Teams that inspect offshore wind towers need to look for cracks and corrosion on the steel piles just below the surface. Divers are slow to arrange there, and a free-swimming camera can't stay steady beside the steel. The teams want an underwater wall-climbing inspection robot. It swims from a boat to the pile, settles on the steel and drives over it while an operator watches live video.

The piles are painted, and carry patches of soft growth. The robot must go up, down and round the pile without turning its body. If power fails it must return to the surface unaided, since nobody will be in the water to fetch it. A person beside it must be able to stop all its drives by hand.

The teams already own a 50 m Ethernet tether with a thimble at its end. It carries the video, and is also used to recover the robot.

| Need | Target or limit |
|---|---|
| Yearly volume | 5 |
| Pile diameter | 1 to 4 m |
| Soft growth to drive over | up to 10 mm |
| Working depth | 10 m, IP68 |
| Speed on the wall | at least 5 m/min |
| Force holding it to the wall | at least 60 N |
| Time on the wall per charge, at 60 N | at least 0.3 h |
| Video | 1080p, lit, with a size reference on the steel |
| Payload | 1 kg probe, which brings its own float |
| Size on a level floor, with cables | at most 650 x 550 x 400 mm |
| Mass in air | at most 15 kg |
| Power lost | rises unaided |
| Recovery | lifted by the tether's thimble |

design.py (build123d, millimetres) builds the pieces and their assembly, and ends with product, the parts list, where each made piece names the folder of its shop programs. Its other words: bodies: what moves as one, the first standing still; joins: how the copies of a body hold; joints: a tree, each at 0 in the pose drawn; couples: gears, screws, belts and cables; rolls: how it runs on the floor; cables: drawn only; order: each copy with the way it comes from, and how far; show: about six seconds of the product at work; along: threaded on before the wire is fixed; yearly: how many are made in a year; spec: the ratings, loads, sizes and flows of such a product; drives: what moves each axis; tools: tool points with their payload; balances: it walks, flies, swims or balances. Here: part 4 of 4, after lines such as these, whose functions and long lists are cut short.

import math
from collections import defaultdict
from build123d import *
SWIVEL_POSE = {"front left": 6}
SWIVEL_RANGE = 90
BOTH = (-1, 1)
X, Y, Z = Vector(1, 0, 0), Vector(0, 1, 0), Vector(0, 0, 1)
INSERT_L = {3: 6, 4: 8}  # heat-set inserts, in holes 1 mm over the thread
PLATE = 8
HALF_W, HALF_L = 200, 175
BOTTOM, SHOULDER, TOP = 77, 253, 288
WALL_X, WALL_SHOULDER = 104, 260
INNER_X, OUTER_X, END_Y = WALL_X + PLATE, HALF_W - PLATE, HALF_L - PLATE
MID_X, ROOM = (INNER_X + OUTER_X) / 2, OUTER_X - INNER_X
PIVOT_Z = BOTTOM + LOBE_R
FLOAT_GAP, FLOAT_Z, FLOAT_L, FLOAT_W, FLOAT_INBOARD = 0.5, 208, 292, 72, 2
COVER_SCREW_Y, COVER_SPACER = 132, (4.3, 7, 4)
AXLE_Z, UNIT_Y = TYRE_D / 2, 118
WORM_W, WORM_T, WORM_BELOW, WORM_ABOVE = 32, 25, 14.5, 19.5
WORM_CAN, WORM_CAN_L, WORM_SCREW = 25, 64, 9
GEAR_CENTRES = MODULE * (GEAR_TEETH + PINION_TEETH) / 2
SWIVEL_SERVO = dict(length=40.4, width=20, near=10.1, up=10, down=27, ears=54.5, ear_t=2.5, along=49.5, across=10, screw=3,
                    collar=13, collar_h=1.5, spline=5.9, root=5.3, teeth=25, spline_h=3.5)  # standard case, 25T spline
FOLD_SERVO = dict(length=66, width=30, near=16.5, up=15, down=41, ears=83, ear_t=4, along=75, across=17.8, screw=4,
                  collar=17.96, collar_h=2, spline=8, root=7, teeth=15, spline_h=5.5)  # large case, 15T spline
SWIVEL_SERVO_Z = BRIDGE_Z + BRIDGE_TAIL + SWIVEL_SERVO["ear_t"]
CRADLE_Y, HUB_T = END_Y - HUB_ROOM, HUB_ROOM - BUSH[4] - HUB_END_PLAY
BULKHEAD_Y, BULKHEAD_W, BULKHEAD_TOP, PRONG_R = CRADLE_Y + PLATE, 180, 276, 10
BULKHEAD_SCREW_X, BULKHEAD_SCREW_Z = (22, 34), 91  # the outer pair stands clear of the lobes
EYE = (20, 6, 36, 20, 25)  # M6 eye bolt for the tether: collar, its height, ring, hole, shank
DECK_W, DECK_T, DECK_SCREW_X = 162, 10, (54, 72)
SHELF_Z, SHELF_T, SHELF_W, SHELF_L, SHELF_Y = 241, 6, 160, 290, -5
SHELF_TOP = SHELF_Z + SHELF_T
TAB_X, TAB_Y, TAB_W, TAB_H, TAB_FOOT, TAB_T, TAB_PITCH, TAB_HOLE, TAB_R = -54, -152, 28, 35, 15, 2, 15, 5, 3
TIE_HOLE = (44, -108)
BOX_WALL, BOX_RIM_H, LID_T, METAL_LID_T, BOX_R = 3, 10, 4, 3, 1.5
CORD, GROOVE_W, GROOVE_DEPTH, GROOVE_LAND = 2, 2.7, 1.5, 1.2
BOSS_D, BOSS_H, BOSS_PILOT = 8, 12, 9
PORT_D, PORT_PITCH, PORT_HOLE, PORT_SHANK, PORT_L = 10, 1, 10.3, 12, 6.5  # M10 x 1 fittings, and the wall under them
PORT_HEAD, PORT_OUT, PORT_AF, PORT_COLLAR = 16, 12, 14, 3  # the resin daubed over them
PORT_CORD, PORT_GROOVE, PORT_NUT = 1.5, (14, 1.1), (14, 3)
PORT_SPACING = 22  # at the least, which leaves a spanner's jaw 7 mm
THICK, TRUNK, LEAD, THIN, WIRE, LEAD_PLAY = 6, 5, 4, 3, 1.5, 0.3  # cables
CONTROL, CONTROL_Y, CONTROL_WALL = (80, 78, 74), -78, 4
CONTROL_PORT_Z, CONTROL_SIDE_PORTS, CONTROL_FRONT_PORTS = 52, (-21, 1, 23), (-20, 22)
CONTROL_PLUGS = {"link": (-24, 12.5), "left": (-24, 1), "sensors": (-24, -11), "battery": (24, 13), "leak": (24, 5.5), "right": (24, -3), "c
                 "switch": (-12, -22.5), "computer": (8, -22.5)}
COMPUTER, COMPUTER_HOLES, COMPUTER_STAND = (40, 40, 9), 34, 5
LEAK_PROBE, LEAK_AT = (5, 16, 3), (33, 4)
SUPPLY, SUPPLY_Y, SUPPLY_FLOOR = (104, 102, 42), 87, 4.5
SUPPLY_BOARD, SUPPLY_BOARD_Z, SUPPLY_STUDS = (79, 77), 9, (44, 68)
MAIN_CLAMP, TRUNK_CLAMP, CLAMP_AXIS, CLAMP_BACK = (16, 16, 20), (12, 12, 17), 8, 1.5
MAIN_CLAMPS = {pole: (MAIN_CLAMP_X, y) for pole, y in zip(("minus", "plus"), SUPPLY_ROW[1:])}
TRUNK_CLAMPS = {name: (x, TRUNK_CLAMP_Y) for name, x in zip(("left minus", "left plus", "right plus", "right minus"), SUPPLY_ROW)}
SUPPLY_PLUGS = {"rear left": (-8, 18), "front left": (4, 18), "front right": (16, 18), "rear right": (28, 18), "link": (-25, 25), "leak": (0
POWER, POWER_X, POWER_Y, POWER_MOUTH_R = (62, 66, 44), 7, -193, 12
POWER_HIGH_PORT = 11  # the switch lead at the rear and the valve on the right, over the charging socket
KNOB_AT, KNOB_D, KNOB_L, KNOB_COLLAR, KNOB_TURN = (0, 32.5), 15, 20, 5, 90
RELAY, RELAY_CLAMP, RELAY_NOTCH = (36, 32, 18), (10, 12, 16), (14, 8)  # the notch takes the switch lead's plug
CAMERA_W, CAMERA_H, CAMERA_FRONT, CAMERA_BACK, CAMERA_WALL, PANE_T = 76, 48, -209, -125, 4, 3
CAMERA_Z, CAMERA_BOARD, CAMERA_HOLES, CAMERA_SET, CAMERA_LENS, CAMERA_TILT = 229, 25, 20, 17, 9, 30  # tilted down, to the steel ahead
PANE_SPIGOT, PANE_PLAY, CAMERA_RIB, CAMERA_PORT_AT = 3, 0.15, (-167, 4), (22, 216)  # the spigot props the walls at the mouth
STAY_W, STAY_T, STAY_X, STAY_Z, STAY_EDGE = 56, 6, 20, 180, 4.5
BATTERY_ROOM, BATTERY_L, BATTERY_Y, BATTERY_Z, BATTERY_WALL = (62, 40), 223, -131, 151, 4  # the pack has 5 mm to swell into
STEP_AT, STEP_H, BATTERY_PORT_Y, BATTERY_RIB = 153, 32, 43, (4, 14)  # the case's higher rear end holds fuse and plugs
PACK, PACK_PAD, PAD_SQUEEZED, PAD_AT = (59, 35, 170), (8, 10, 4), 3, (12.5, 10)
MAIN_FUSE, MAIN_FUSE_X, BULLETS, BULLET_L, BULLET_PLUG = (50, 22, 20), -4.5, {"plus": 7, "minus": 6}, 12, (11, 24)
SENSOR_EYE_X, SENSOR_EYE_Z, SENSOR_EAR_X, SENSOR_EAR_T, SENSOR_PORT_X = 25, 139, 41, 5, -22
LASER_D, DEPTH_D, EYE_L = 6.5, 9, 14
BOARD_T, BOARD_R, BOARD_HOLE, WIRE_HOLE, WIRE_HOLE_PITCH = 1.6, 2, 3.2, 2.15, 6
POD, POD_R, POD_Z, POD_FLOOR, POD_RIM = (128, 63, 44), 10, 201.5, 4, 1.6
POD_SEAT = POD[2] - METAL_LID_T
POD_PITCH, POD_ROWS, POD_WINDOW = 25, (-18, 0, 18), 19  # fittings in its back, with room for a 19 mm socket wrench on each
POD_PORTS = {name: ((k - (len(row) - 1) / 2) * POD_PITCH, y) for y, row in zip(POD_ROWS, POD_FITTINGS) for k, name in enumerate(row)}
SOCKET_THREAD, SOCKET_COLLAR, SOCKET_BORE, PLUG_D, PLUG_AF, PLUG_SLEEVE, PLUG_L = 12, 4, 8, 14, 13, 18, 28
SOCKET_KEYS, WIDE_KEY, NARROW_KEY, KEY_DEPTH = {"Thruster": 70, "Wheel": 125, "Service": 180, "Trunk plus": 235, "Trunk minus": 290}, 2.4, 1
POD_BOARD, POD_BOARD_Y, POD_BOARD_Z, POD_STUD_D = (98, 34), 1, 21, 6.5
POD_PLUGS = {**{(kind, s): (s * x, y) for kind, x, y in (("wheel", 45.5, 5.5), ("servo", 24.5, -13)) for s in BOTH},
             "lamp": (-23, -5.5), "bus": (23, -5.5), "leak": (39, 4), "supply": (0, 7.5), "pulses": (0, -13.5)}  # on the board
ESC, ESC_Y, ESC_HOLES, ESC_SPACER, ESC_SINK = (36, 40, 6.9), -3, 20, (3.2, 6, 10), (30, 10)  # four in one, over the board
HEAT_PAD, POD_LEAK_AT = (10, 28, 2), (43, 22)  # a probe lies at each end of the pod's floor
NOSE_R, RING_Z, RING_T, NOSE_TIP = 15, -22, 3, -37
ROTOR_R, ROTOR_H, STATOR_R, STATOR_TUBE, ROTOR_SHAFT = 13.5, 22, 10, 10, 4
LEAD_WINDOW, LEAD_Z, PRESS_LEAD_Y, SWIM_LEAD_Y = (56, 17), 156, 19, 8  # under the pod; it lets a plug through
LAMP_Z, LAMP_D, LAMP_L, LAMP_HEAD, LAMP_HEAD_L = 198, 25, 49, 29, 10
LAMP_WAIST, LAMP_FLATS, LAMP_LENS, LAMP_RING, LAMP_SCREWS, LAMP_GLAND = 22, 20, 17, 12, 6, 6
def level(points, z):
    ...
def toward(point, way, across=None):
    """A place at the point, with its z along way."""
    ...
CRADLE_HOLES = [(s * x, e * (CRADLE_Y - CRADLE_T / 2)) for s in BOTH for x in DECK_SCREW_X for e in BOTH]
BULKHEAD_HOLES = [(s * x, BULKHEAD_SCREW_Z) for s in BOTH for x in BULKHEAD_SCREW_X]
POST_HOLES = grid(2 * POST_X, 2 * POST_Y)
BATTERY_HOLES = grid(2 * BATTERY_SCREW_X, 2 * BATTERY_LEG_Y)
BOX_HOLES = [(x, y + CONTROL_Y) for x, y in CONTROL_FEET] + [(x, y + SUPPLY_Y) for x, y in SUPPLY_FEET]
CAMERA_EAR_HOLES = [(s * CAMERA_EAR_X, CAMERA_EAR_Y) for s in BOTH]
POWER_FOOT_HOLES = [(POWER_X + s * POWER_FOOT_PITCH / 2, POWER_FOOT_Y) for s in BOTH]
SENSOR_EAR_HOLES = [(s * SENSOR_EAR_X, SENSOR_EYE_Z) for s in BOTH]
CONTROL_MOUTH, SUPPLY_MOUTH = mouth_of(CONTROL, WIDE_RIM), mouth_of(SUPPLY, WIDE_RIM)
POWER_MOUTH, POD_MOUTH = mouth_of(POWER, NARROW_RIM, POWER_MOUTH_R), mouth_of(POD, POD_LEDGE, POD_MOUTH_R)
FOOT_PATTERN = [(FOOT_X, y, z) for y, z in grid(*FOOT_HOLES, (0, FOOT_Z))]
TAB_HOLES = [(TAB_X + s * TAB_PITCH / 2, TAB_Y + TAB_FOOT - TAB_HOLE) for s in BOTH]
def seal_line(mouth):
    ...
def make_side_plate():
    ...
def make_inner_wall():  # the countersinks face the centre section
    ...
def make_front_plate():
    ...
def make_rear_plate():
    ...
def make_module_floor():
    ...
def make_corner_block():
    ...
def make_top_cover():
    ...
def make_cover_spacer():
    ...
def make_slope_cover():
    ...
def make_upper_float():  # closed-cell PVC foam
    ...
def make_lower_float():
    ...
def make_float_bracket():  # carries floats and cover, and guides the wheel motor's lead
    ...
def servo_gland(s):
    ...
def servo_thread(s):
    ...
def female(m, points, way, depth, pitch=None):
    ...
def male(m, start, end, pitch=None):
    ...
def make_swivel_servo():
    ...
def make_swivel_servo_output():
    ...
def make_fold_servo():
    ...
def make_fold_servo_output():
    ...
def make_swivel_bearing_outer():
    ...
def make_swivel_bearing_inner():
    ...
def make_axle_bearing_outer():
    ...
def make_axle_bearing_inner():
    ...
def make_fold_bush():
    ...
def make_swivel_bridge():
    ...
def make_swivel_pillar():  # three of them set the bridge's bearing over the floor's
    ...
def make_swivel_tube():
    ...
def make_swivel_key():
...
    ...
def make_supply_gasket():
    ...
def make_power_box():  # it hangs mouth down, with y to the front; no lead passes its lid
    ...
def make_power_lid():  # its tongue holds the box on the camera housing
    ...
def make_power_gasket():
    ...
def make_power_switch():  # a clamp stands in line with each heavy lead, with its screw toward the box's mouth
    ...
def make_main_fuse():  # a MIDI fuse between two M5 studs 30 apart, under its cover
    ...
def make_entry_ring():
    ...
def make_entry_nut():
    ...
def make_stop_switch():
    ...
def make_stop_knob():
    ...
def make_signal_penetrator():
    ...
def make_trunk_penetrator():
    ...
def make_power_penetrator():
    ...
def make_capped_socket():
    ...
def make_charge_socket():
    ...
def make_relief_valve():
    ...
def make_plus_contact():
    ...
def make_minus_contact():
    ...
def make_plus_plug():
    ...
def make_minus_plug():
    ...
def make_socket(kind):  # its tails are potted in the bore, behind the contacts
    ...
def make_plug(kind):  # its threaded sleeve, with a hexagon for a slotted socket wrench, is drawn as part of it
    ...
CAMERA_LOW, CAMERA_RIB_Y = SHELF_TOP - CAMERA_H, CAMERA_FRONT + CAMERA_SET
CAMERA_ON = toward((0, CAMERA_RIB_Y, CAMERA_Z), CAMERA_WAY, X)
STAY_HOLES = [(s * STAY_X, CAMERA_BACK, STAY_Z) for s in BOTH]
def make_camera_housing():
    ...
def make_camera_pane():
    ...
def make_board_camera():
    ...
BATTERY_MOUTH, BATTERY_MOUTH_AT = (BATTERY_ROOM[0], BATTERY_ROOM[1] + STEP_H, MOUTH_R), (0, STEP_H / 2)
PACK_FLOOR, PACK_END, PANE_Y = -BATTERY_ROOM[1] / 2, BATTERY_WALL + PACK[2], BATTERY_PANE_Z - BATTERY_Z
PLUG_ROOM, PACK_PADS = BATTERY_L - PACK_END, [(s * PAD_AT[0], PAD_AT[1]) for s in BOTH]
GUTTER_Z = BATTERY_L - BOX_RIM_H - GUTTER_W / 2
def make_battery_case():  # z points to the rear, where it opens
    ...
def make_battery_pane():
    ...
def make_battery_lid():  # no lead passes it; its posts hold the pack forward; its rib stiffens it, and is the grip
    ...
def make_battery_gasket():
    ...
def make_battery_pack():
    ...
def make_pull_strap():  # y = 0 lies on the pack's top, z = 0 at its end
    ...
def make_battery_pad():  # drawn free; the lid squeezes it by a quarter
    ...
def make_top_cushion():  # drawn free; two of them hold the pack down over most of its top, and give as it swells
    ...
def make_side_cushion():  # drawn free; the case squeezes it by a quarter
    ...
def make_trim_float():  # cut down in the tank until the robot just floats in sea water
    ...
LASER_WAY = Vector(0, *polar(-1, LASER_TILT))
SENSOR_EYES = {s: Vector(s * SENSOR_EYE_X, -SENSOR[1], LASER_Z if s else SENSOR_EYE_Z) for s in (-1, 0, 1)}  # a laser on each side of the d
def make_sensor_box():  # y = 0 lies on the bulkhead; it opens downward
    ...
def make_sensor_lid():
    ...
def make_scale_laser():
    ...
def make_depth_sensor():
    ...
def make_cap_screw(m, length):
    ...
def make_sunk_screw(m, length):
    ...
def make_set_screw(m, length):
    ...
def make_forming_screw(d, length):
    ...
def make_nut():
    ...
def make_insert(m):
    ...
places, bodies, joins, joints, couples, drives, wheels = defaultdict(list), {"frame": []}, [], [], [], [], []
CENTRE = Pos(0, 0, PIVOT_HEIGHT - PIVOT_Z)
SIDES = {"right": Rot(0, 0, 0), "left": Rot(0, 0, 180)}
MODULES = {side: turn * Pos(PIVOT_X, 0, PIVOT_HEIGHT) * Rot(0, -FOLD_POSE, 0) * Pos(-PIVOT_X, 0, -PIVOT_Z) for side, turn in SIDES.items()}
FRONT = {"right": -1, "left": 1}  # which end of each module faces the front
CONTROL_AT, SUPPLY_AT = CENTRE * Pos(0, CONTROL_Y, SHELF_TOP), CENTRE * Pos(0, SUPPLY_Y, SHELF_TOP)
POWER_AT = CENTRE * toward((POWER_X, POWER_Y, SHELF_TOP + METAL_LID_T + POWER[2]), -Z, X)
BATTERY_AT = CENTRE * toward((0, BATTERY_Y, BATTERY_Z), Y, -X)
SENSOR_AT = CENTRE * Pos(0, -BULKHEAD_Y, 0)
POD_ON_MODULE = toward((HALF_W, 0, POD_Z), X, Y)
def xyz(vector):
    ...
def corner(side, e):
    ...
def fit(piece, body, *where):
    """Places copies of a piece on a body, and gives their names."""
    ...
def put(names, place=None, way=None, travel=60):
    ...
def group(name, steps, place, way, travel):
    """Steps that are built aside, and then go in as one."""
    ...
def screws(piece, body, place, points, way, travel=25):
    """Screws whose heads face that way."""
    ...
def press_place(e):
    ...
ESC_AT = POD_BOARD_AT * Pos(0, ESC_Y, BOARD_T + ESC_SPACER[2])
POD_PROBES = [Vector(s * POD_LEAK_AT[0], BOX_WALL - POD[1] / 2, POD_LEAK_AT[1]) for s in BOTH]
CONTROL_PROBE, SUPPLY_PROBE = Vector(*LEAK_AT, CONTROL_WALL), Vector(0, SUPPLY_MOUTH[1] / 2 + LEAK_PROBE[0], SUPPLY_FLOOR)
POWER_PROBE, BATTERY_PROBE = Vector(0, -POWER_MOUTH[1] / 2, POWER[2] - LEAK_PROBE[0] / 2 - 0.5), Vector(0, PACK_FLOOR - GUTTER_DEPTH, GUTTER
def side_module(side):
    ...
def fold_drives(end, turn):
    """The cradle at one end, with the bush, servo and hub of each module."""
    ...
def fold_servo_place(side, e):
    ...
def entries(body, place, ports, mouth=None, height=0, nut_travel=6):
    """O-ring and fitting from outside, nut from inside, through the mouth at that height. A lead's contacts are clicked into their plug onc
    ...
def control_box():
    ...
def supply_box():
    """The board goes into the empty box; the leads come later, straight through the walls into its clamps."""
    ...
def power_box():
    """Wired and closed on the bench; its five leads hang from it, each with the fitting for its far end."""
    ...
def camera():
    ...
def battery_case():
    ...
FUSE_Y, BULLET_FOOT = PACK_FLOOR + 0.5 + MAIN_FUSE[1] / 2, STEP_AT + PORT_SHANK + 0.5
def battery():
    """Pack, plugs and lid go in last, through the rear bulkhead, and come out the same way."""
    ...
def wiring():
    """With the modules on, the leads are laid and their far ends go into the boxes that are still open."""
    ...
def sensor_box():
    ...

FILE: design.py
def centre_section():
    at, under = CENTRE, BOTTOM - DECK_T
    steps = [put(fit("Deck", "frame", at * Pos(0, 0, under)))]
    for end, turn in zip(("front", "rear"), SIDES.values()):
        steps += fold_drives(end, turn)
    steps.append(screws("Screw M4x16", "frame", at, level(CRADLE_HOLES, under), -Z))
    for piece, turn in zip(("Bulkhead", "Rear bulkhead"), SIDES.values()):
        on = at * turn * toward((0, -CRADLE_Y, 0), -Y, X)
        steps += [put(fit(piece, "frame", on), on, Z, 20), screws("Screw M4x16", "frame", on, level(BULKHEAD_HOLES, PLATE), Z)]
    steps.append(put(fit("Tether eye", "frame", at * toward((0, BULKHEAD_Y, BULKHEAD_SCREW_Z), Y, X)), at, Y, 30))
    steps += group("sensor box", sensor_box(), at, -Y, 25)
    steps += [screws("Screw M3x18", "frame", at, [(x, -BULKHEAD_Y - SENSOR_EAR_T, z) for x, z in SENSOR_EAR_HOLES], -Y, 50),
              screws("Nut M3", "frame", at, [(x, -CRADLE_Y, z) for x, z in SENSOR_EAR_HOLES], Y, 8)]
    steps += group("battery case", battery_case(), at, Z, 210)
    steps += [put(fit("Post", "frame", *[at * Pos(x, y, BOTTOM) for x, y in POST_HOLES]), at, Z, 50),
              screws("Screw M4x16", "frame", at, level(BATTERY_HOLES, under), -Z), screws("Screw M4x20", "frame", at, level(POST_HOLES, under), -Z)]
    shelf = [put(fit("Shelf", "frame", at * Pos(0, 0, SHELF_Z)))]
    shelf += group("control box", control_box(), at, Z, 20) + group("supply box", supply_box(), at, Z, 20)
    shelf += [screws("Forming screw 2.9x13", "frame", at, level(BOX_HOLES, SHELF_Z), -Z),
              put(fit("Cable bracket", "frame", at * Pos(TAB_X, TAB_Y, SHELF_TOP)), at, Z, 20),
              screws("Screw M3x14", "frame", at, level(TAB_HOLES, SHELF_TOP + TAB_T), Z, 45), screws("Nut M3", "frame", at, level(TAB_HOLES, SHELF_Z), -Z, 8)]
    shelf += group("camera", camera(), at, -Z, 30)
    shelf.append(screws("Screw M4x12", "frame", at, level(CAMERA_EAR_HOLES, SHELF_TOP), Z))
    shelf += group("power box", power_box(), at, Z, 60)
    shelf.append(screws("Forming screw 2.9x9.5", "frame", at, level(POWER_FOOT_HOLES, SHELF_TOP + METAL_LID_T), Z, 60))
    steps += group("shelf", shelf, at, Z, 120)
    return steps + [screws("Screw M4x16", "frame", at, level(POST_HOLES, SHELF_TOP), Z),
                    screws("Forming screw 2.9x13", "frame", at, [Vector(p) - Y * STAY_T for p in STAY_HOLES], -Y, 50),
                    *entries("frame", BATTERY_AT, BATTERY_PORTS, nut_travel=PLUG_ROOM)]


order = centre_section() + side_module("right") + side_module("left") + wiring() + battery()


# ---------------------------------------------------------------- cables
BEND = 3.3  # radius, in diameters
COMPUTER_FOOT = CONTROL[2] - COMPUTER_STAND - COMPUTER[2]
SWITCH_TOP, SWITCH_PLUG = BOX_WALL + RELAY[2], Vector(0, RELAY_NOTCH[1] - RELAY[1] / 2, POWER_HIGH_PORT)
PLUG_Z = BOARD_T + 3  # where a lead ends in a plug on a board
FOLD_LEAD_DROP, TRUNK_DROP = (56, 69), (50, 170)
BLACK, RED, WHITE, YELLOW = "black rubber", "#d8352a plastic", "white plastic", "#d9c84a plastic"


def via(body, place, *points, radius=0):
    return [(body, moved(place, p), radius) for p in points]


def frame(*points, radius=0):
    return via("frame", CENTRE, *points, radius=radius)


def entry(place, port, *inside, reach):
    """From its terminal in a box, out through the penetrator, to the first bend; inside runs from the terminal outward."""
    point, way, _ = port
    return via("frame", place, *(inside or [point - way * PORT_SHANK]), point + way * (PORT_OUT + reach))


def lead(d, finish, stops):
    """A cable from stop to stop, bent round each at its radius."""
    ways = [(b[1] - a[1]).normalized() for a, b in zip(stops, stops[1:])]
    through = [(*stops[0][:2], ways[0])]
    for (body, point, radius), before, after in zip(stops[1:], ways, ways[1:]):
        setback = max(radius, BEND * d) * math.tan(math.radians(before.get_angle(after)) / 2)
        through += [(body, point - before * setback, before), (body, point + after * setback, after)]
    through.append((*stops[-1][:2], ways[-1]))
    return {"d": d, "finish": finish, "through": [[body, xyz(point), xyz(way)] for body, point, way in through]}


def cores(place, port, *onward):
    """Where a lead's sheath ends in its penetrator, the bare cores run on."""
    point, way, _ = port
    return lead(WIRE, WHITE, via("frame", place, point - way * PORT_SHANK, point - way * (PORT_SHANK + 5), *onward))


def into_plug(at, board_z):
    return [(*at, board_z + 22), (*at, board_z + PLUG_Z)]


def control_end(name, reach=14):
    point, way, _ = CONTROL_PORTS[name]
    bend = point - way * (PORT_SHANK + (7 if name == "switch" else 16))
    return entry(CONTROL_AT, CONTROL_PORTS[name], (*CONTROL_PLUGS[name], BOSS_H + PLUG_Z), bend, reach=reach)


def supply_end(name, reach):
    """From the back of its clamp."""
    at, size = (MAIN_CLAMPS[name], MAIN_CLAMP) if name in MAIN_CLAMPS else (TRUNK_CLAMPS[name], TRUNK_CLAMP)
    return entry(SUPPLY_AT, SUPPLY_PORTS[name], Vector(*at, SUPPLY_PORT_Z) - SUPPLY_PORTS[name][1] * (size[1] / 2 - CLAMP_BACK), reach=reach)


def power_end(name, reach):
    """From the back of one of the power switch's clamps."""
    point, way, _ = MAIN_PORTS[name]
    return entry(POWER_AT, MAIN_PORTS[name], point - way * ((POWER[1] - RELAY[1]) / 2 + RELAY_CLAMP[1] - CLAMP_BACK), reach=reach)


def switch_wire(name, finish, y):
    """From the charging socket or the knob's switch to the top of the power switch."""
    point, way, _ = POWER_PORTS[name]
    start = point - way * PORT_SHANK + Y * y
    return lead(WIRE, finish, via("frame", POWER_AT, start, start - way * 10, Vector(start.X, y, SWITCH_TOP) - way * 14))


def battery_end(pole):
    return entry(BATTERY_AT, BATTERY_PORTS[pole], BATTERY_PORTS[pole][0], reach=12)


def pack_lead(pole, finish, start):
    """Its loop lets the plug be drawn off before the pack moves."""
    point, turn = BATTERY_PORTS[pole][0], BATTERY_L - 8
    return lead(THICK, finish, via("frame", BATTERY_AT, start, (*start[:2], turn), (point.X, point.Y, turn), (point.X, point.Y, BULLET_FOOT + BULLET_PLUG[1])))


def leak_wires():
    """The probes of the four centre boxes. The battery's wire lies in the gutter, clear of the pack's way out."""
    side, floor, roof = BATTERY_MOUTH[0] / 2 + 2, PACK_FLOOR - 2, PACK_FLOOR + BATTERY_MOUTH[1] + 2
    return [
        lead(WIRE, BLACK, via("frame", CONTROL_AT, CONTROL_PROBE + Z * LEAK_PROBE[2], CONTROL_PROBE + Vector(1.5, 0, 30), *into_plug(CONTROL_PLUGS["leak"], BOSS_H))),
        lead(WIRE, BLACK, via("frame", SUPPLY_AT, SUPPLY_PROBE + Z * LEAK_PROBE[2], SUPPLY_PROBE + Z * 24, *into_plug(SUPPLY_PLUGS["leak"], SUPPLY_BOARD_Z))),
        lead(WIRE, BLACK, via("frame", POWER_AT, POWER_PROBE + Y * LEAK_PROBE[2], POWER_PROBE + Y * 12, SWITCH_PLUG + Z * 3 - Y)),
        cores(BATTERY_AT, BATTERY_PORTS["leak"], (0, BATTERY_PORT_Y, GUTTER_Z), *level([(12, roof), (side, roof), (side, floor), (LEAK_PROBE[1] / 2, floor)], GUTTER_Z)),
        lead(THIN, YELLOW, entry(BATTERY_AT, BATTERY_PORTS["leak"], reach=8) + frame((-6, -22, 220), (-86, -20, 220), (-87, -20, 277), (-70, -20, 288), (-52, -18, 276))
             + entry(CONTROL_AT, CONTROL_PORTS["battery"], reach=11)[::-1]),
        cores(CONTROL_AT, CONTROL_PORTS["battery"], (-8, 12, 24), (12, 12, 22), *into_plug(CONTROL_PLUGS["battery"], BOSS_H))]


def pod_end(side, name, reach):
    """From the contacts of a plug on the pod's back."""
    return via(f"{side} module", MODULES[side] * POD_ON_MODULE, (*POD_PORTS[name], -SOCKET_COLLAR), (*POD_PORTS[name], -SOCKET_COLLAR - PLUG_L - reach))


def pod_wires(side):
    """The sockets' tails, and the wires between board, controller and leak probes."""
    inside = lambda d, finish, *points: lead(d, finish, via(f"{side} module", MODULES[side] * POD_ON_MODULE, *points))
    plugs = {name: Vector(x, y + POD_BOARD_Y) for name, (x, y) in POD_PLUGS.items()}
    low, end, high, esc, edge = POD_BOARD_Z - 4, POD_BOARD_Z + PLUG_Z, POD_SEAT - 4, ESC_AT.position.Z, POD_ROWS[0] - 3
    feeds = [(plugs["supply"] + X * s * WIRE_HOLE_PITCH / 2, THIN, finish) for s, finish in zip(BOTH, (RED, BLACK))]
    wires = [inside(d, finish, at + Z * (POD_BOARD_Z + BOARD_T), at + Z * esc) for at, d, finish in (*feeds, (plugs["pulses"], WIRE, WHITE))]
    far, near = (probe + Y * LEAK_PROBE[2] / 2 - X * s * LEAK_PROBE[1] / 2 for probe, s in zip(POD_PROBES, BOTH))
    wires += [inside(WIRE, BLACK, far, near),
              inside(WIRE, BLACK, POD_PROBES[1] + Y * LEAK_PROBE[2], (POD_LEAK_AT[0], POD_ROWS[0] + 3, high), plugs["leak"] + Z * high, plugs["leak"] + Z * end)]
    for name, kind in POD_SOCKETS.items():
        x, y = POD_PORTS[name]
        start = (x, y, -SOCKET_COLLAR)
        if "Trunk" in kind:
            wires.append(inside(TRUNK, RED if name == "plus" else BLACK, start, (x, y, esc + BOARD_T)))
        elif kind == "Thruster":
            pad = [(math.copysign(ESC[0] / 2, x), y, esc + BOARD_T)] if abs(x) > ESC[0] / 2 else []
            wires.append(inside(THIN, BLACK, start, (x, y, esc + BOARD_T), *pad))
        else:
            beside = (1.2 * x or -ESC[0] / 2 - 2, edge)
            way = {"Wheel": [(x, y, low), (1.08 * x, y, high)], "Service": [(x, y, low), (*beside, low), (*beside, high)]}[kind]
            if name == "bus":
                way = [(x, y, low - 3), (x - 5, y + 3, high)]
            wires.append(inside(WIRE, BLACK, start, *way, plugs[name] + Z * high, plugs[name] + Z * end))
    return wires


def module_leads(side):
    body, at, f = f"{side} module", MODULES[side], FRONT[side]
    on = lambda *points: via(body, at, *points)
    gland, motor_top = lambda reach: (ROTOR_R - 1 + reach, 0, RING_Z + 8), AXLE_Z + WORM_ABOVE + WORM_CAN_L
    servo_y, servo_top = UNIT_Y - GEAR_CENTRES + servo_gland(SWIVEL_SERVO).X, SWIVEL_SERVO_Z - servo_gland(SWIVEL_SERVO).Z
    under_pod = POD_Z - POD[1] / 2 - LEAD / 2 - 0.5
    leads = [lead(LEAD, BLACK, pod_end(side, "lamp", 46) + on((MID_X - 26, f * 42, LAMP_Z + 2), (MID_X - 13, f * 62, LAMP_Z),
                                                                (MID_X - 13, f * COVER_SCREW_Y, LAMP_Z), (MID_X, f * (END_Y - 16), LAMP_Z), (MID_X, f * (END_Y - LAMP_GLAND), LAMP_Z)))]
    for e in BOTH:
        press, swim = (e * PRESS_LEAD_Y, LEAD_Z), (e * SWIM_LEAD_Y, LEAD_Z - 2)
        leads += [
            lead(LEAD, BLACK, pod_end(side, ("press", e), 20) + on((OUTER_X - 42, *press), (HALF_W + 30, *press), (HALF_W + 42, e * 42, under_pod), (HALF_W + 42, e * 70, under_pod), (HALF_W + 14, e * 104, under_pod))
                 + via(body, at * press_place(e), gland(14), gland(0))),
            lead(LEAD, BLACK, pod_end(side, ("swim", e), 14) + on((OUTER_X - 36, *swim), (HALF_W + 32, *swim)) + via(body, at * swim_place(e), gland(16), gland(0))),
            lead(THIN, BLACK, pod_end(side, ("servo", e), 28) + on((MID_X, e * servo_y, POD_Z - 14), (MID_X, e * servo_y, servo_top))),
            lead(THIN, BLACK, pod_end(side, ("wheel", e), 11) + on((MID_X, e * UNIT_Y, FLOAT_Z - 12)) + via(f"{corner(side, e)} swivel", at, (MID_X, e * UNIT_Y, motor_top)))]
    return leads + pod_wires(side)


def across_fold(side, name, start):
    """A trunk drops past the shelf, dips under the fold's axis and climbs to its plug on the pod."""
    y, (x, drop) = POD_PORTS[name][0], TRUNK_DROP
    return (start + via("frame", CENTRE * SIDES[side], (x, y, drop), (x, y, PIVOT_Z - 10))
            + via(f"{side} module", MODULES[side], (WALL_X - 14, y, PIVOT_Z - 10), (MID_X - 18, y, POD_Z - 66)) + pod_end(side, name, 33)[::-1])


def fold_servo_lead(side, e):
    """It stays over the way that the pack and its lid come out."""
    name, s = corner(side, e), 1 if side == "right" else -1
    gland, x, turn = servo_gland(FOLD_SERVO), SUPPLY_PORTS[name][0].X, SUPPLY_Y + SUPPLY[1] / 2 + PORT_OUT + 14
    y, fork, z = (-1, -35, 228) if name.startswith("front") else (1, 125, 226)
    way = frame((x, turn, z), (x, fork, z), *[(s * FOLD_LEAD_DROP[0], y * FOLD_LEAD_DROP[1], height) for height in (z - 2, PIVOT_Z)])
    return lead(LEAD, BLACK, entry(SUPPLY_AT, SUPPLY_PORTS[name], reach=14) + way + via("frame", fold_servo_place(side, e), gland - Z * 14, gland))


# Rails. 14.8 V (12 to 16.8), 93 A with every drive at its rated load, 140 A for seconds: 150 A pack with protection board >
#   125 A fuse > 150 A bullet plugs > power switch > 175 A clamps on the supply board, on 8 mm2 leads. The switch loses 2.6 W, which leads and roof pass to the water.
# From the supply board, through a 60 A plug-in fuse, 100 A clamps, two 5 mm2 cores and 80 A plugs to each pod (42 A rated, 64 A peak): the four-in-one
#   controller (8 A rated and 13.5 A peak a thruster, three phases each), and from its pads, on 1.5 mm2 and through a 15 A fuse, the module board (11 A).
#   That board has two DRV8871 for the wheel motors (2 A each; motor and Hall encoder share a lead), a 4 A fuse for each swivel servo
#   (2.8 A at stall) and the lamp's switch. Its own 3.3 V converter feeds only processor, bus driver and encoders.
# From the supply board, through a 4 A fuse each: four fold servos (2.5 A at stall). They report angle and current on their bus;
#   the rear servo of a module follows the front one's current, so the two don't fight.
# 14.8 V, 2 A, from the power switch's logic output, on the switch lead: the controller board, which makes 5 V and 3.3 V
#   for video computer, camera, lasers, depth sensor, leak probes and inertial unit. It reads the pack's volts and amps, and warns at 14 V.
# Ground: the controller's meets the pack's minus at the power switch alone. The ground core of each bus has 330 ohm in it, so no drive current returns there.
# Charging: one keyed two-pole socket on the power box, to the power switch's fused 10 A input.
# Signals: RS-485, biased and with fail-safe receivers, to each module board, and on the link to the fold servos; Ethernet at the capped socket, with the tether made fast to the eye.
# Leaks: each module board reads its pod's two probes. The controller reads its own, the battery case's on the yellow lead, the power box's
#   on the switch lead and the supply box's on the link; a wet probe opens the power switch.
# The knob: at "off" nothing is live beyond the power switch; at "stop" only the controller; at "run" the controller may close the power switch.
#   When the knob or the controller opens it, all drives stop and the robot floats up.
#   Its switch joins the red wire to the black one at "stop", and to the black and the white one at "run".
cables = [
    lead(THICK, RED, via("frame", BATTERY_AT, (-PORT_SPACING, PAD_AT[1], PACK_END), (-PORT_SPACING, FUSE_Y + MAIN_FUSE[1] / 2, PACK_END + 6))),
    pack_lead("plus", RED, (-PORT_SPACING, FUSE_Y, PACK_END + MAIN_FUSE[2])), pack_lead("minus", BLACK, (PACK[0] / 2 - 4, FUSE_Y, PACK_END)),
    lead(THICK, RED, battery_end("plus") + frame((24, -30, 207), (69, -119, 207), (69, -119, 282)) + power_end("plus in", 21)[::-1]),
    lead(THICK, BLACK, battery_end("minus") + frame((-16, -30, 207), (60, -121, 207), (60, -121, 260)) + power_end("minus in", 21)[::-1]),
    lead(THICK, BLACK, power_end("minus out", 22) + frame((-47, -258, 283), (-31, -190, 280), (-32, -145, 275), (-50, -122, 268), (-52, -10, 266), (-85, 45, 266), radius=20) + supply_end("minus", 21)[::-1]),
    lead(THICK, RED, power_end("plus out", 30) + frame((-42, -266, 266), (-35, -195, 274), (-33, -145, 268), (-50, -122, 261), (-54, -10, 258), (-85, 45, 256), (-85, 70, 256), radius=22) + supply_end("plus", 23)[::-1]),
    *[switch_wire(name, finish, y) for name in ("charge", "knob") for finish, y in ((RED, -1.5), (BLACK, 1.5))],
    switch_wire("knob", WHITE, 0),
    lead(THIN, BLACK, control_end("switch", 8) + entry(POWER_AT, POWER_PORTS["switch"], SWITCH_PLUG, reach=8)[::-1]),
    lead(LEAD, RED, control_end("link") + frame((-60, -20, 291), (-58, 20, 284), (-70, 76, 288), radius=30) + entry(SUPPLY_AT, SUPPLY_PORTS["link"], reach=16)[::-1]),
    *[cores(SUPPLY_AT, SUPPLY_PORTS[name], *into_plug(at, SUPPLY_BOARD_Z)) for name, at in SUPPLY_PLUGS.items() if name in SUPPLY_PORTS],
    lead(LEAD, RED, control_end("camera") + frame((46, -144, 280), (82, -136, 278), (74, -97, 278), (60, -97, CAMERA_PORT_AT[1] + 2))
         + entry(CENTRE, CAMERA_PORT, (0, CAMERA_RIB_Y, CAMERA_Z), moved(CAMERA_ON, (0, 0, -14)), CAMERA_PORT[0] - Y * 22, reach=14)[::-1]),
    lead(LEAD, BLACK, control_end("sensors") + frame((-62, -99, 190), (-56, -139, 170), (-56, -139, SENSOR_EYE_Z))
         + entry(SENSOR_AT, SENSOR_PORT, SENSOR_EYES[-1] - LASER_WAY * (EYE_L - 0.5), (SENSOR_PORT_X, -PORT_SHANK - 5, SENSOR_EYE_Z), reach=14)[::-1]),
    *[lead(THIN, BLACK, via("frame", SENSOR_AT, SENSOR_EYES[s] - LASER_WAY * (EYE_L - 2) - X * s * LASER_D / 2, SENSOR_EYES[0] + Vector(s * DEPTH_D / 2, EYE_L - 2, 0))) for s in BOTH],
    lead(THIN, BLACK, via("frame", CONTROL_AT, (*CONTROL_PLUGS["computer"], BOSS_H + PLUG_Z), (6, -22, 32), (0, 24, 32.5), (0, 22, 55), (0, -6, 48), (0, -12, COMPUTER_FOOT + 3))),  # slack, so that the lid lifts
    lead(THIN, BLACK, via("frame", CONTROL_AT, CONTROL_PORTS["tether"][0] - X * PORT_SHANK, (16, 23, CONTROL_PORT_Z), (6, 26, 28), (7, 2, 28), (7, -12, 42), (8, -12, COMPUTER_FOOT + 3))),
    *leak_wires(),
    lead(LEAD, BLACK, across_fold("left", "bus", control_end("left", 23) + frame((-75, -77, 256), (-75, -130, 256)) + frame((-76, -130, 339), (-86, -4, 339), radius=62) + frame((-86, -4, 210), radius=30))),
    lead(LEAD, BLACK, across_fold("right", "bus", control_end("right", 16) + frame((66, -20, 285), (50, 22, 280), (50, 24, 215)))),
    lead(2.5, WHITE, frame((63, TIE_HOLE[1], SHELF_Z - 10), (*TIE_HOLE, SHELF_Z - 10), (*TIE_HOLE, 258), (44, -102, 284), (75, -100, 316), (83, -100, 296),
                           (82, TIE_HOLE[1], SHELF_Z - 10), (64, TIE_HOLE[1], SHELF_Z - 10))),  # a flat cable tie round the shelf's edge and the leads at its window
    lead(2.5, WHITE, frame((-58, -82, 274), (-43, -82, 274), (-43, -82, 253), (-60.5, -82, 253), (-60.5, -86, 288))),  # a cable tie round the two main leads
    lead(2.5, WHITE, frame((-50, -92, 273), (-61, -92, 273), (-61, -92, 254), (-43, -92, 254), (-45, -88, 272), (-50, -128, 280))),  # a second one, with its tail laid forward
    lead(2.5, WHITE, frame((-23, 21, 257), (-39, 21, 257), (-39, 21, 274), (-4, 21, 279), (-4, 21, 257), (-22, 21, 257))),  # a cable tie round the left trunks
    lead(TRUNK, RED, across_fold("right", "plus", supply_end("right plus", 20) + frame((48, 4, 236)))),
    lead(TRUNK, BLACK, across_fold("right", "minus", supply_end("right minus", 36) + frame((50, -12.5, 220)))),
    lead(TRUNK, RED, across_fold("left", "plus", supply_end("left plus", 26) + frame((-50, -10, 222)))),
    lead(TRUNK, BLACK, across_fold("left", "minus", supply_end("left minus", 18) + frame((-55, 9, 312), (-86, 12, 272), (-86, 12, 215)))),
    *[fold_servo_lead(side, e) for side in SIDES for e in BOTH],
    *module_leads("right"), *module_leads("left"),
]


def copies(name, piece):
    return [place * piece for place in places[name]]


if __name__ == "__main__":
    assembly = Compound(children=[
        *copies("Deck", make_deck()),  # Deck
        *copies("Fold cradle", make_fold_cradle()),  # Fold cradle
        *copies("Fold bush", make_fold_bush()),  # Fold bush
        *copies("Fold servo", make_fold_servo()),  # Fold servo
        *copies("Fold servo output", make_fold_servo_output()),  # Fold servo output
        *copies("Fold hub", make_fold_hub()),  # Fold hub
        *copies("Fold dowel", make_fold_dowel()),  # Fold dowel
        *copies("Bulkhead", make_bulkhead()),  # Bulkhead
        *copies("Rear bulkhead", make_rear_bulkhead()),  # Rear bulkhead
        *copies("Tether eye", make_tether_eye()),  # Tether eye
        *copies("Sensor box", make_sensor_box()),  # Sensor box
        *copies("Scale laser", make_scale_laser()),  # Scale laser
        *copies("Depth sensor", make_depth_sensor()),  # Depth sensor
        *copies("Signal penetrator", make_signal_penetrator()),  # Signal penetrator
        *copies("Entry ring", make_entry_ring()),  # Entry ring
        *copies("Entry nut", make_entry_nut()),  # Entry nut
        *copies("Sensor lid", make_sensor_lid()),  # Sensor lid
        *copies("Battery case", make_battery_case()),  # Battery case

        *copies("Battery lid", make_battery_lid()),  # Battery lid
        *copies("Battery pack", make_battery_pack()),  # Battery pack
        *copies("Battery pad", make_battery_pad()),  # Battery pad
        *copies("Top cushion", make_top_cushion()),  # Top cushion
        *copies("Side cushion", make_side_cushion()),  # Side cushion
        *copies("Pull strap", make_pull_strap()),  # Pull strap
        *copies("Plus contact", make_plus_contact()),  # Plus contact
        *copies("Minus contact", make_minus_contact()),  # Minus contact
        *copies("Plus plug", make_plus_plug()),  # Plus plug
        *copies("Minus plug", make_minus_plug()),  # Minus plug
        *copies("Battery pane", make_battery_pane()),  # Battery pane
        *copies("Trim float", make_trim_float()),  # Trim float
        *copies("Power penetrator", make_power_penetrator()),  # Power penetrator
        *copies("Trunk penetrator", make_trunk_penetrator()),  # Trunk penetrator
        *copies("Relief valve", make_relief_valve()),  # Relief valve
        *copies("Battery gasket", make_battery_gasket()),  # Battery gasket
        *copies("Post", make_post()),  # Post
        *copies("Shelf", make_shelf()),  # Shelf
        *copies("Control box", make_control_box()),  # Control box
        *copies("Control lid", make_control_lid()),  # Control lid
        *copies("Video computer", make_video_computer()),  # Video computer
        *copies("Capped socket", make_capped_socket()),  # Capped socket
        *copies("Charge socket", make_charge_socket()),  # Charge socket
        *copies("Leak probe", make_leak_probe()),  # Leak probe
        *copies("Controller board", make_controller_board()),  # Controller board
        *copies("Control gasket", make_control_gasket()),  # Control gasket
        *copies("Supply box", make_supply_box()),  # Supply box
        *copies("Supply board", make_supply_board()),  # Supply board
        *copies("Main clamp", make_main_clamp()),  # Main clamp
        *copies("Trunk clamp", make_trunk_clamp()),  # Trunk clamp
        *copies("Supply lid", make_supply_lid()),  # Supply lid
        *copies("Supply gasket", make_supply_gasket()),  # Supply gasket
        *copies("Cable bracket", make_cable_bracket()),  # Cable bracket
        *copies("Camera housing", make_camera_housing()),  # Camera housing
        *copies("Camera pane", make_camera_pane()),  # Camera pane
        *copies("Board camera", make_board_camera()),  # Board camera
        *copies("Power box", make_power_box()),  # Power box
        *copies("Power lid", make_power_lid()),  # Power lid
        *copies("Stop switch", make_stop_switch()),  # Stop switch
        *copies("Stop knob", make_stop_knob()),  # Stop knob
        *copies("Power switch", make_power_switch()),  # Power switch
        *copies("Main fuse", make_main_fuse()),  # Main fuse
        *copies("Power gasket", make_power_gasket()),  # Power gasket
        *copies("Module floor", make_module_floor()),  # Module floor
        *copies("Corner block", make_corner_block()),  # Corner block
        *copies("Swivel bearing outer", make_swivel_bearing_outer()),  # Swivel bearing outer
        *copies("Swivel bearing inner", make_swivel_bearing_inner()),  # Swivel bearing inner
        *copies("Swivel gear", make_swivel_gear()),  # Swivel gear
        *copies("Swivel key", make_swivel_key()),  # Swivel key
        *copies("Swivel clip", make_swivel_clip()),  # Swivel clip
        *copies("Swivel pillar", make_swivel_pillar()),  # Swivel pillar
        *copies("Swivel bridge", make_swivel_bridge()),  # Swivel bridge
        *copies("Swivel servo", make_swivel_servo()),  # Swivel servo
        *copies("Swivel servo output", make_swivel_servo_output()),  # Swivel servo output
        *copies("Swivel pinion", make_swivel_pinion()),  # Swivel pinion
        *copies("Wheel motor", make_wheel_motor()),  # Wheel motor
        *copies("Wheel motor shaft", make_wheel_motor_shaft()),  # Wheel motor shaft
        *copies("Wheel cheek", make_wheel_cheek()),  # Wheel cheek
        *copies("Axle bearing outer", make_axle_bearing_outer()),  # Axle bearing outer
        *copies("Axle bearing inner", make_axle_bearing_inner()),  # Axle bearing inner
        *copies("Swivel tube", make_swivel_tube()),  # Swivel tube
        *copies("Wheel rim", make_wheel_rim()),  # Wheel rim
        *copies("Tyre", make_tyre()),  # Tyre
        *copies("Hex adapter", make_hex_adapter()),  # Hex adapter
        *copies("Hub cap", make_hub_cap()),  # Hub cap
        *copies("Side plate", make_side_plate()),  # Side plate
        *copies("Thruster plate", make_thruster_plate()),  # Thruster plate
        *copies("Thruster duct", make_thruster_duct()),  # Thruster duct
        *copies("Thruster base", make_thruster_base()),  # Thruster base
        *copies("Thruster stator", make_thruster_stator()),  # Thruster stator
        *copies("Thruster nose", make_thruster_nose()),  # Thruster nose
        *copies("Thruster screws", make_thruster_screws()),  # Thruster screws
        *copies("Right hand propeller", make_right_hand_propeller()),  # Right hand propeller
        *copies("Left hand propeller", make_left_hand_propeller()),  # Left hand propeller
        *copies("Side pod", make_side_pod()),  # Side pod
        *copies("Pod lid", make_pod_lid()),  # Pod lid
        *copies("Thruster controller", make_thruster_controller()),  # Thruster controller
        *copies("Controller spacer", make_controller_spacer()),  # Controller spacer
        *copies("Heat pad", make_heat_pad()),  # Heat pad
        *copies("Pod gasket", make_pod_gasket()),  # Pod gasket
        *copies("Thruster socket", make_socket("Thruster")),  # Thruster socket
        *copies("Thruster plug", make_plug("Thruster")),  # Thruster plug
        *copies("Wheel socket", make_socket("Wheel")),  # Wheel socket
        *copies("Wheel plug", make_plug("Wheel")),  # Wheel plug
        *copies("Service socket", make_socket("Service")),  # Service socket
        *copies("Service plug", make_plug("Service")),  # Service plug
        *copies("Trunk plus socket", make_socket("Trunk plus")),  # Trunk plus socket
        *copies("Trunk plus plug", make_plug("Trunk plus")),  # Trunk plus plug
        *copies("Trunk minus socket", make_socket("Trunk minus")),  # Trunk minus socket
        *copies("Trunk minus plug", make_plug("Trunk minus")),  # Trunk minus plug
        *copies("Module board", make_module_board()),  # Module board
        *copies("Thruster saddle", make_thruster_saddle()),  # Thruster saddle
        *copies("Inner wall", make_inner_wall()),  # Inner wall
        *copies("Front plate", make_front_plate()),  # Front plate
        *copies("Lamp body", make_lamp_body()),  # Lamp body
        *copies("Lamp lens", make_lamp_lens()),  # Lamp lens
        *copies("Lamp reflector", make_lamp_reflector()),  # Lamp reflector
        *copies("Lamp emitter", make_lamp_emitter()),  # Lamp emitter
        *copies("Lamp screws", make_lamp_screws()),  # Lamp screws
        *copies("Lamp clamp", make_lamp_clamp()),  # Lamp clamp
        *copies("Float bracket", make_float_bracket()),  # Float bracket
        *copies("Rear plate", make_rear_plate()),  # Rear plate
        *copies("Lower float", make_lower_float()),  # Lower float
        *copies("Upper float", make_upper_float()),  # Upper float
        *copies("Top cover", make_top_cover()),  # Top cover
        *copies("Cover spacer", make_cover_spacer()),  # Cover spacer
        *copies("Slope cover", make_slope_cover()),  # Slope cover
        *copies("Nut M3", make_nut()),  # Nut M3
        *copies("Forming screw 2.2x6.5", make_forming_screw(2.2, 6.5)),  # Forming screw 2.2x6.5
        *copies("Forming screw 2.9x13", make_forming_screw(2.9, 13)),  # Forming screw 2.9x13
        *copies("Forming screw 2.9x16", make_forming_screw(2.9, 16)),  # Forming screw 2.9x16
        *copies("Forming screw 2.9x6.5", make_forming_screw(2.9, 6.5)),  # Forming screw 2.9x6.5
        *copies("Forming screw 2.9x9.5", make_forming_screw(2.9, 9.5)),  # Forming screw 2.9x9.5
        *copies("Insert M3", make_insert(3)),  # Insert M3
        *copies("Insert M4", make_insert(4)),  # Insert M4
        *copies("Screw M3x10", make_cap_screw(3, 10)),  # Screw M3x10
        *copies("Screw M3x12", make_cap_screw(3, 12)),  # Screw M3x12
        *copies("Screw M3x14", make_cap_screw(3, 14)),  # Screw M3x14
        *copies("Screw M3x18", make_cap_screw(3, 18)),  # Screw M3x18
        *copies("Screw M3x22", make_cap_screw(3, 22)),  # Screw M3x22
        *copies("Screw M3x30", make_cap_screw(3, 30)),  # Screw M3x30
        *copies("Screw M4x10", make_cap_screw(4, 10)),  # Screw M4x10
        *copies("Screw M4x12", make_cap_screw(4, 12)),  # Screw M4x12
        *copies("Screw M4x16", make_cap_screw(4, 16)),  # Screw M4x16
        *copies("Screw M4x20", make_cap_screw(4, 20)),  # Screw M4x20
        *copies("Screw M4x80", make_cap_screw(4, 80)),  # Screw M4x80
        *copies("Set screw M3x4", make_set_screw(3, 4)),  # Set screw M3x4
        *copies("Sunk screw M3x10", make_sunk_screw(3, 10)),  # Sunk screw M3x10
        *copies("Sunk screw M4x16", make_sunk_screw(4, 16)),  # Sunk screw M4x16
    ])


def made(material, finish, *names):
    return {name: {"folder": name.lower().replace(" ", "_"), "material": material, "finish": finish} for name in names}


def bought(what, material, finish, grams, **more):
    return {"bought": what, "material": material, "finish": finish, "grams": grams, **more}


def standard(prefix, norm, grade="A4"):
    return {name: {"bought": f"{norm} {name.split()[-1]}", "material": f"stainless steel {grade}", "finish": "stainless steel"} for name in places if name.startswith(prefix)}


def o_ring(mouth):
    w, d, r = seal_line(mouth)
    bore = (2 * (w + d) - 8 * r) / math.pi + 2 * r - CORD
    return bought(f"O-ring {math.floor(bore)} x {CORD}, silicone 50 Shore", "silicone rubber", "black rubber", round(bore / 85, 1))


def through_wall(what, material, grams, *threads, finish="black paint"):
    return bought(what, material, finish, grams, threads=[*male(PORT_D, 0, -PORT_SHANK, PORT_PITCH), *threads])


def spin(kind, angle):
    return {f"{name} {kind} propeller": angle for name in CORNERS}


def folds(angle):
    return {f"{side} fold": angle for side in SIDES}


CORNERS, THRUST = [corner(side, e) for side in SIDES for e in BOTH], 20
THRUSTER = "ducted underwater thruster 68 mm, flooded brushless motor 14.8 V 120 W, 20 N"
WHEEL = "model car wheel 70 x 26 with rubber tyre, 12 mm hex"
WHEEL_MOTOR = "sealed worm gear motor IP68 12 V 25 rpm, 0.8 N m, 200:1, double-ended 6 mm shaft with lip seals, Hall encoder"
SWIVEL_DRIVE = "sealed servo IP68 40 x 20, 12 to 16.8 V, steel gears, 270 deg, 4.4 N m and 2.8 A at stall, 25T spline"
FOLD_DRIVE = "sealed RS-485 bus servo IP68 66 x 30, 12 to 16.8 V, steel gears 300:1, 14.7 N m and 2.5 A at stall, 15T spline"
LAMP = "underwater LED lamp 25 mm, 10 to 18 V 5 W, 80 deg beam in water"
STOP_SWITCH = "sealed rotary stop switch M10 x 1, three detents, 30 V 1 A"
SWIVEL_RACE = "ball bearing 6806-2RS 30 x 42 x 7, stainless"
SOCKET_POLES = {"Thruster": ("3 poles 15 A", 5), "Wheel": ("6 poles 3 A", 5), "Service": ("8 poles 3 A", 5),  # with grams; servo, lamp and bus use different poles
                "Trunk plus": ("1 pole 80 A", 7), "Trunk minus": ("1 pole 80 A", 7)}

product = {
    "name": "Underwater wall-climbing inspection robot for offshore wind tower piles",
    "yearly": 5,
    "pieces": {
        **made("HDPE", "black plastic", "Side plate", "Inner wall", "Front plate", "Rear plate", "Module floor", "Bulkhead", "Rear bulkhead", "Deck", "Shelf"),
        **made("aluminium 6061-T6", "aluminium", "Post", "Fold cradle", "Fold hub", "Swivel tube", "Swivel pinion", "Wheel cheek", "Hex adapter"),
        **made("aluminium 5052-H32", "aluminium", "Cable bracket"),
        **made("aluminium 5052-H32", "black paint", "Power lid"),
        **made("aluminium 6061-T6", "#d9d5c0 paint", "Pod lid"),
        **made("acetal (POM)", "black plastic", "Swivel bridge", "Corner block", "Swivel pillar"),
        **made("acetal (POM)", "#1f8a4c plastic", "Swivel gear"),
        **made("acrylic", "black plastic", "Top cover", "Slope cover"),
        **made("acrylic", "clear", "Thruster plate", "Lamp clamp", "Camera pane", "Battery pane"),
        **made("foam", "#3f9fc4 plastic", "Upper float", "Lower float", "Trim float"),
        **made("PA12", "black plastic", "Float bracket", "Thruster saddle"),
        **made("PA12", "black paint", "Side pod", "Control box", "Control lid", "Supply box", "Supply lid", "Power box", "Camera housing", "Battery case", "Battery lid", "Sensor box", "Sensor lid"),
        **made("FR4", "green plastic", "Controller board", "Module board", "Supply board"),
        "Thruster duct": bought(THRUSTER, "polycarbonate", "black plastic", 52, threads=female(3, FOOT_PATTERN, -X, 5.6)),  # its brass inserts are drawn as part of it
        "Thruster base": bought(THRUSTER, "aluminium", "#c0303a paint", 14),
        "Thruster stator": bought(THRUSTER, "copper and iron in epoxy", "copper", 22),
        "Thruster nose": bought(THRUSTER, "polycarbonate", "black plastic", 7),
        "Thruster screws": bought(THRUSTER, "stainless steel", "stainless steel", 0.5),
        "Right hand propeller": bought(THRUSTER, "polycarbonate on a magnet rotor", "black plastic", 33),
        "Left hand propeller": bought(THRUSTER, "polycarbonate on a magnet rotor", "black plastic", 33),
        "Thruster controller": bought("four-in-one reversible brushless speed controller 14.8 V 4 x 35 A, with heat sink", "electronics", "dark grey plastic", 22),
        "Controller spacer": bought("nylon spacer 3.2 x 6 x 10", "PA6", "black plastic", 0.2),
        "Heat pad": bought("soft thermal gap pad 10 x 28 x 2, 6 W/m K, self-adhesive", "silicone rubber", "grey plastic", 2),
        "Wheel rim": bought(WHEEL, "ABS", "#c4c4c0 paint", 16),
        "Tyre": bought(WHEEL, "rubber", "black rubber", 24),
        "Hub cap": bought("snap-in hub cap 16 mm for model car wheels", "ABS", "#c4c4c0 paint", 1),
        "Wheel motor": bought(WHEEL_MOTOR, "bronze and stainless steel", "#8c7a62 paint", 160, threads=[t for s in BOTH for t in female(3, WORM_HOLES[s], -s * Y, 6)]),
        "Wheel motor shaft": bought(WHEEL_MOTOR, "stainless steel", "stainless steel", 14),
        "Swivel servo": bought(SWIVEL_DRIVE, "aluminium", "black paint", 72),
        "Swivel servo output": bought(SWIVEL_DRIVE, "stainless steel", "stainless steel", 5, threads=servo_thread(SWIVEL_SERVO)),
        "Fold servo": bought(FOLD_DRIVE, "aluminium", "black paint", 165),
        "Fold servo output": bought(FOLD_DRIVE, "stainless steel", "stainless steel", 12, threads=servo_thread(FOLD_SERVO)),
        "Swivel bearing outer": bought(SWIVEL_RACE, "stainless steel", "stainless steel", 16),
        "Swivel bearing inner": bought(SWIVEL_RACE, "stainless steel", "stainless steel", 9),
        "Axle bearing outer": {"bought": "BEARING 686", "material": "stainless steel"},
        "Axle bearing inner": {"bought": "BEARING 686", "material": "stainless steel"},
        "Swivel key": bought("square-ended parallel key DIN6885 B 3 x 3 x 28", "stainless steel A4", "stainless steel", 2),
        "Swivel clip": bought("spiral retaining ring for a 30 mm shaft, groove 29 x 0.8", "stainless steel 316", "stainless steel", 1.1, flexible=True),
        "Fold bush": bought("flanged plain bush 16 x 18 x 12, flange 24, for use under water", "acetal (POM)", "dark grey plastic", 1.2),
        "Fold dowel": bought("hollow dowel 4.2 x 6 x 11", "stainless steel A4", "stainless steel", 1.2),
        "Tether eye": bought("eye bolt M6 x 25, 75 kg", "stainless steel A4", "stainless steel", 45, threads=male(6, 0, -EYE[4])),
        "Lamp body": bought(LAMP, "aluminium", "black paint", 52),
        "Lamp lens": bought(LAMP, "glass", "clear", 2),
        "Lamp reflector": bought(LAMP, "polycarbonate", "#1f6b5c plastic", 0.3),
        "Lamp emitter": bought(LAMP, "silicone", "#d8c878 plastic", 0.2),
        "Lamp screws": bought(LAMP, "stainless steel", "stainless steel", 0.4),
        "Battery pack": bought("lithium polymer pack 4S 14.8 V 10 Ah 150 A, with protection board and thermistor", "cells in shrink sleeve", "#2a6fb8 plastic", 800),
        "Battery pad": bought("self-adhesive foam pad 8 x 10 x 4", "foam", "black rubber", 0.1),
        "Top cushion": bought("self-adhesive soft open-cell foam strip 20 x 150 x 7, with a slip film", "foam", "black rubber", 1),
        "Side cushion": bought("self-adhesive soft open-cell foam strip 20 x 150 x 2, with a slip film", "foam", "black rubber", 0.4),
        "Pull strap": bought("self-adhesive pull strap 14 mm with a finger loop", "nylon webbing", "black plastic", 2),
        "Relief valve": through_wall("pressure relief valve M10 x 1, opens at 0.7 bar, with a port for the vacuum test", "aluminium and rubber", 6),
        "Leak probe": bought("leak probe with a sponge tip and an adhesive back", "sponge on laminate", "white plastic", 0.5),
        "Power switch": bought("solid-state power switch 30 V 150 A, 0.3 milliohm, four screw clamps, with current sensor, fused 2 A logic output and fused 10 A charge input", "electronics", "dark grey plastic", 55),
        "Main clamp": bought("solder-in screw clamp terminal 175 A, for leads to 16 mm2", "tinned aluminium", "aluminium", 14),
        "Trunk clamp": bought("solder-in screw clamp terminal 100 A, for leads to 10 mm2", "tinned aluminium", "aluminium", 7),
        "Main fuse": bought("MIDI fuse 125 A in a holder with M5 studs and cover", "PA6 and copper", "black plastic", 36),
        "Stop switch": through_wall(STOP_SWITCH, "aluminium", 8, finish="#c0281e paint"),
        "Stop knob": bought(STOP_SWITCH, "aluminium", "#c0281e paint", 6),
        "Video computer": bought("single-board video computer 40 x 40 with Ethernet, 5 V 2 W", "electronics", "green plastic", 16),
        "Board camera": bought("USB board camera 25 x 25, 1080p, lens 80 deg wide and 50 deg high, 5 V 1 W", "electronics", "dark grey plastic", 6),
        "Scale laser": bought("sealed laser dot module 6.5 mm, 5 V 1 mW", "brass", "brass", 3),
        "Depth sensor": bought("sealed depth and temperature sensor 9 mm, 30 bar, I2C", "stainless steel", "stainless steel", 5),
        **{f"{kind} penetrator": through_wall(f"potted cable penetrator M10 x 1 for {d} mm leads", "aluminium and epoxy", 5) for kind, d in (("Signal", LEAD), ("Trunk", TRUNK), ("Power", THICK))},
        **{f"{pole.title()} contact": through_wall(f"potted cable penetrator M10 x 1 with a {d} mm bullet contact, 150 A", "aluminium, brass and epoxy", 9) for pole, d in BULLETS.items()},
        **{f"{pole.title()} plug": bought(f"insulated bullet plug {d} mm, 150 A", "brass in PA6", finish, 6) for (pole, d), finish in zip(BULLETS.items(), (RED, "black plastic"))},
        "Capped socket": through_wall("underwater Ethernet bulkhead socket M10 x 1, 8 poles, with sealing cap", "aluminium and rubber", 6),
        "Charge socket": through_wall("underwater bulkhead socket M10 x 1, keyed, 2 poles 15 A, with sealing cap", "aluminium and rubber", 6),
        **{f"{kind} socket": through_wall(f"underwater bulkhead socket M10 x 1 with flats, keyed at {SOCKET_KEYS[kind]} deg, {poles}", "aluminium and rubber", grams,
                                          *male(SOCKET_THREAD, SOCKET_COLLAR, PORT_OUT, PORT_PITCH)) for kind, (poles, grams) in SOCKET_POLES.items()},
        **{f"{kind} plug": bought(f"underwater cable plug with seal and M12 x 1 hexagon sleeve, keyed at {SOCKET_KEYS[kind]} deg, {poles}", "acetal and rubber", "black plastic", grams,
                                  threads=female(SOCKET_THREAD, [(0, 0, SOCKET_COLLAR + 1)], Z, PORT_OUT - SOCKET_COLLAR - 1, PORT_PITCH)) for kind, (poles, grams) in SOCKET_POLES.items()},
        "Entry ring": {"bought": f"ORING {PORT_D}x{PORT_CORD}"},
        "Entry nut": bought("slotted round nut M10 x 1, 14 wide, 3 thick, with a locking patch", "aluminium", "aluminium", 0.6, threads=female(PORT_D, [(0, 0, 0)], Z, PORT_NUT[1], PORT_PITCH)),
        **{f"{name} gasket": o_ring(mouth) for name, mouth in (("Control", CONTROL_MOUTH), ("Supply", SUPPLY_MOUTH), ("Power", POWER_MOUTH), ("Battery", BATTERY_MOUTH), ("Pod", POD_MOUTH))},
        "Cover spacer": bought("nylon spacer 4.3 x 7 x 4", "PA6", "black plastic", 0.1),
        **standard("Screw", "ISO4762", "A4-80"), **standard("Sunk screw", "ISO10642"), **standard("Set screw", "ISO4026"),
        **standard("Forming screw", "TAPPING"), **standard("Nut", "ISO10511"),
        **{f"Insert M{m}": {"bought": f"INSERT M{m}x{length}"} for m, length in INSERT_L.items()},
    },
    "bodies": bodies,
    "joins": joins,
    "joints": joints,
    "couples": couples,
    "drives": drives,
    "rolls": {"along": [1, 0, 0], "wheels": wheels},
    "balances": True,  # it swims
    "tools": [{"on": "Camera housing-1", "at": xyz(moved(CENTRE, (0, CAMERA_FRONT, CAMERA_Z))), "payload_kg": 1}],  # a probe that is clamped to the frame and brings its own float
    "cables": cables,
    "order": order,
    "show": [
        {"move": {"stop knob": KNOB_TURN}, "seconds": 0.3},
        {"light": True, "move": spin("swim", 720), "seconds": 0.7, "steady": True},
        {"move": {**spin("press", 720), **folds(20)}, "seconds": 1.1},
        {"move": {**spin("press", 1440), **folds(0)}, "seconds": 0.9},
        {"move": {**spin("press", 2160), "roll": 220}, "seconds": 1.2},
        {"move": {**spin("press", 2880), **{f"{corner(side, e)} swivel": e * SWIVEL_RANGE - SWIVEL_POSE.get(corner(side, e), 0) for side in SIDES for e in BOTH}},
         "seconds": 1},  # neighbours swivel opposite ways, so the tyres' scrub doesn't turn the robot
        {"move": {**spin("press", 3600), **{f"{name} swivel": 0 for name in CORNERS}}, "seconds": 0.8}],
    "spec": {
        "size": [565, 440, 323],
        "grams": 13600,
        "volts": 14.8, "watts": 1100, "ip": 68, "run_hours": 0.3,  # on the wall, pressing with 60 N; 0.23 h at the full 80 N
        "loads": [*[{"on": f"Thruster duct-{n}", "newtons": THRUST, "way": [0, 0, -1]} for n in (1, 2, 5, 6)],
                  *[{"joint": f"{side} fold", "newton_metres": 7.4} for side in SIDES]]},
}
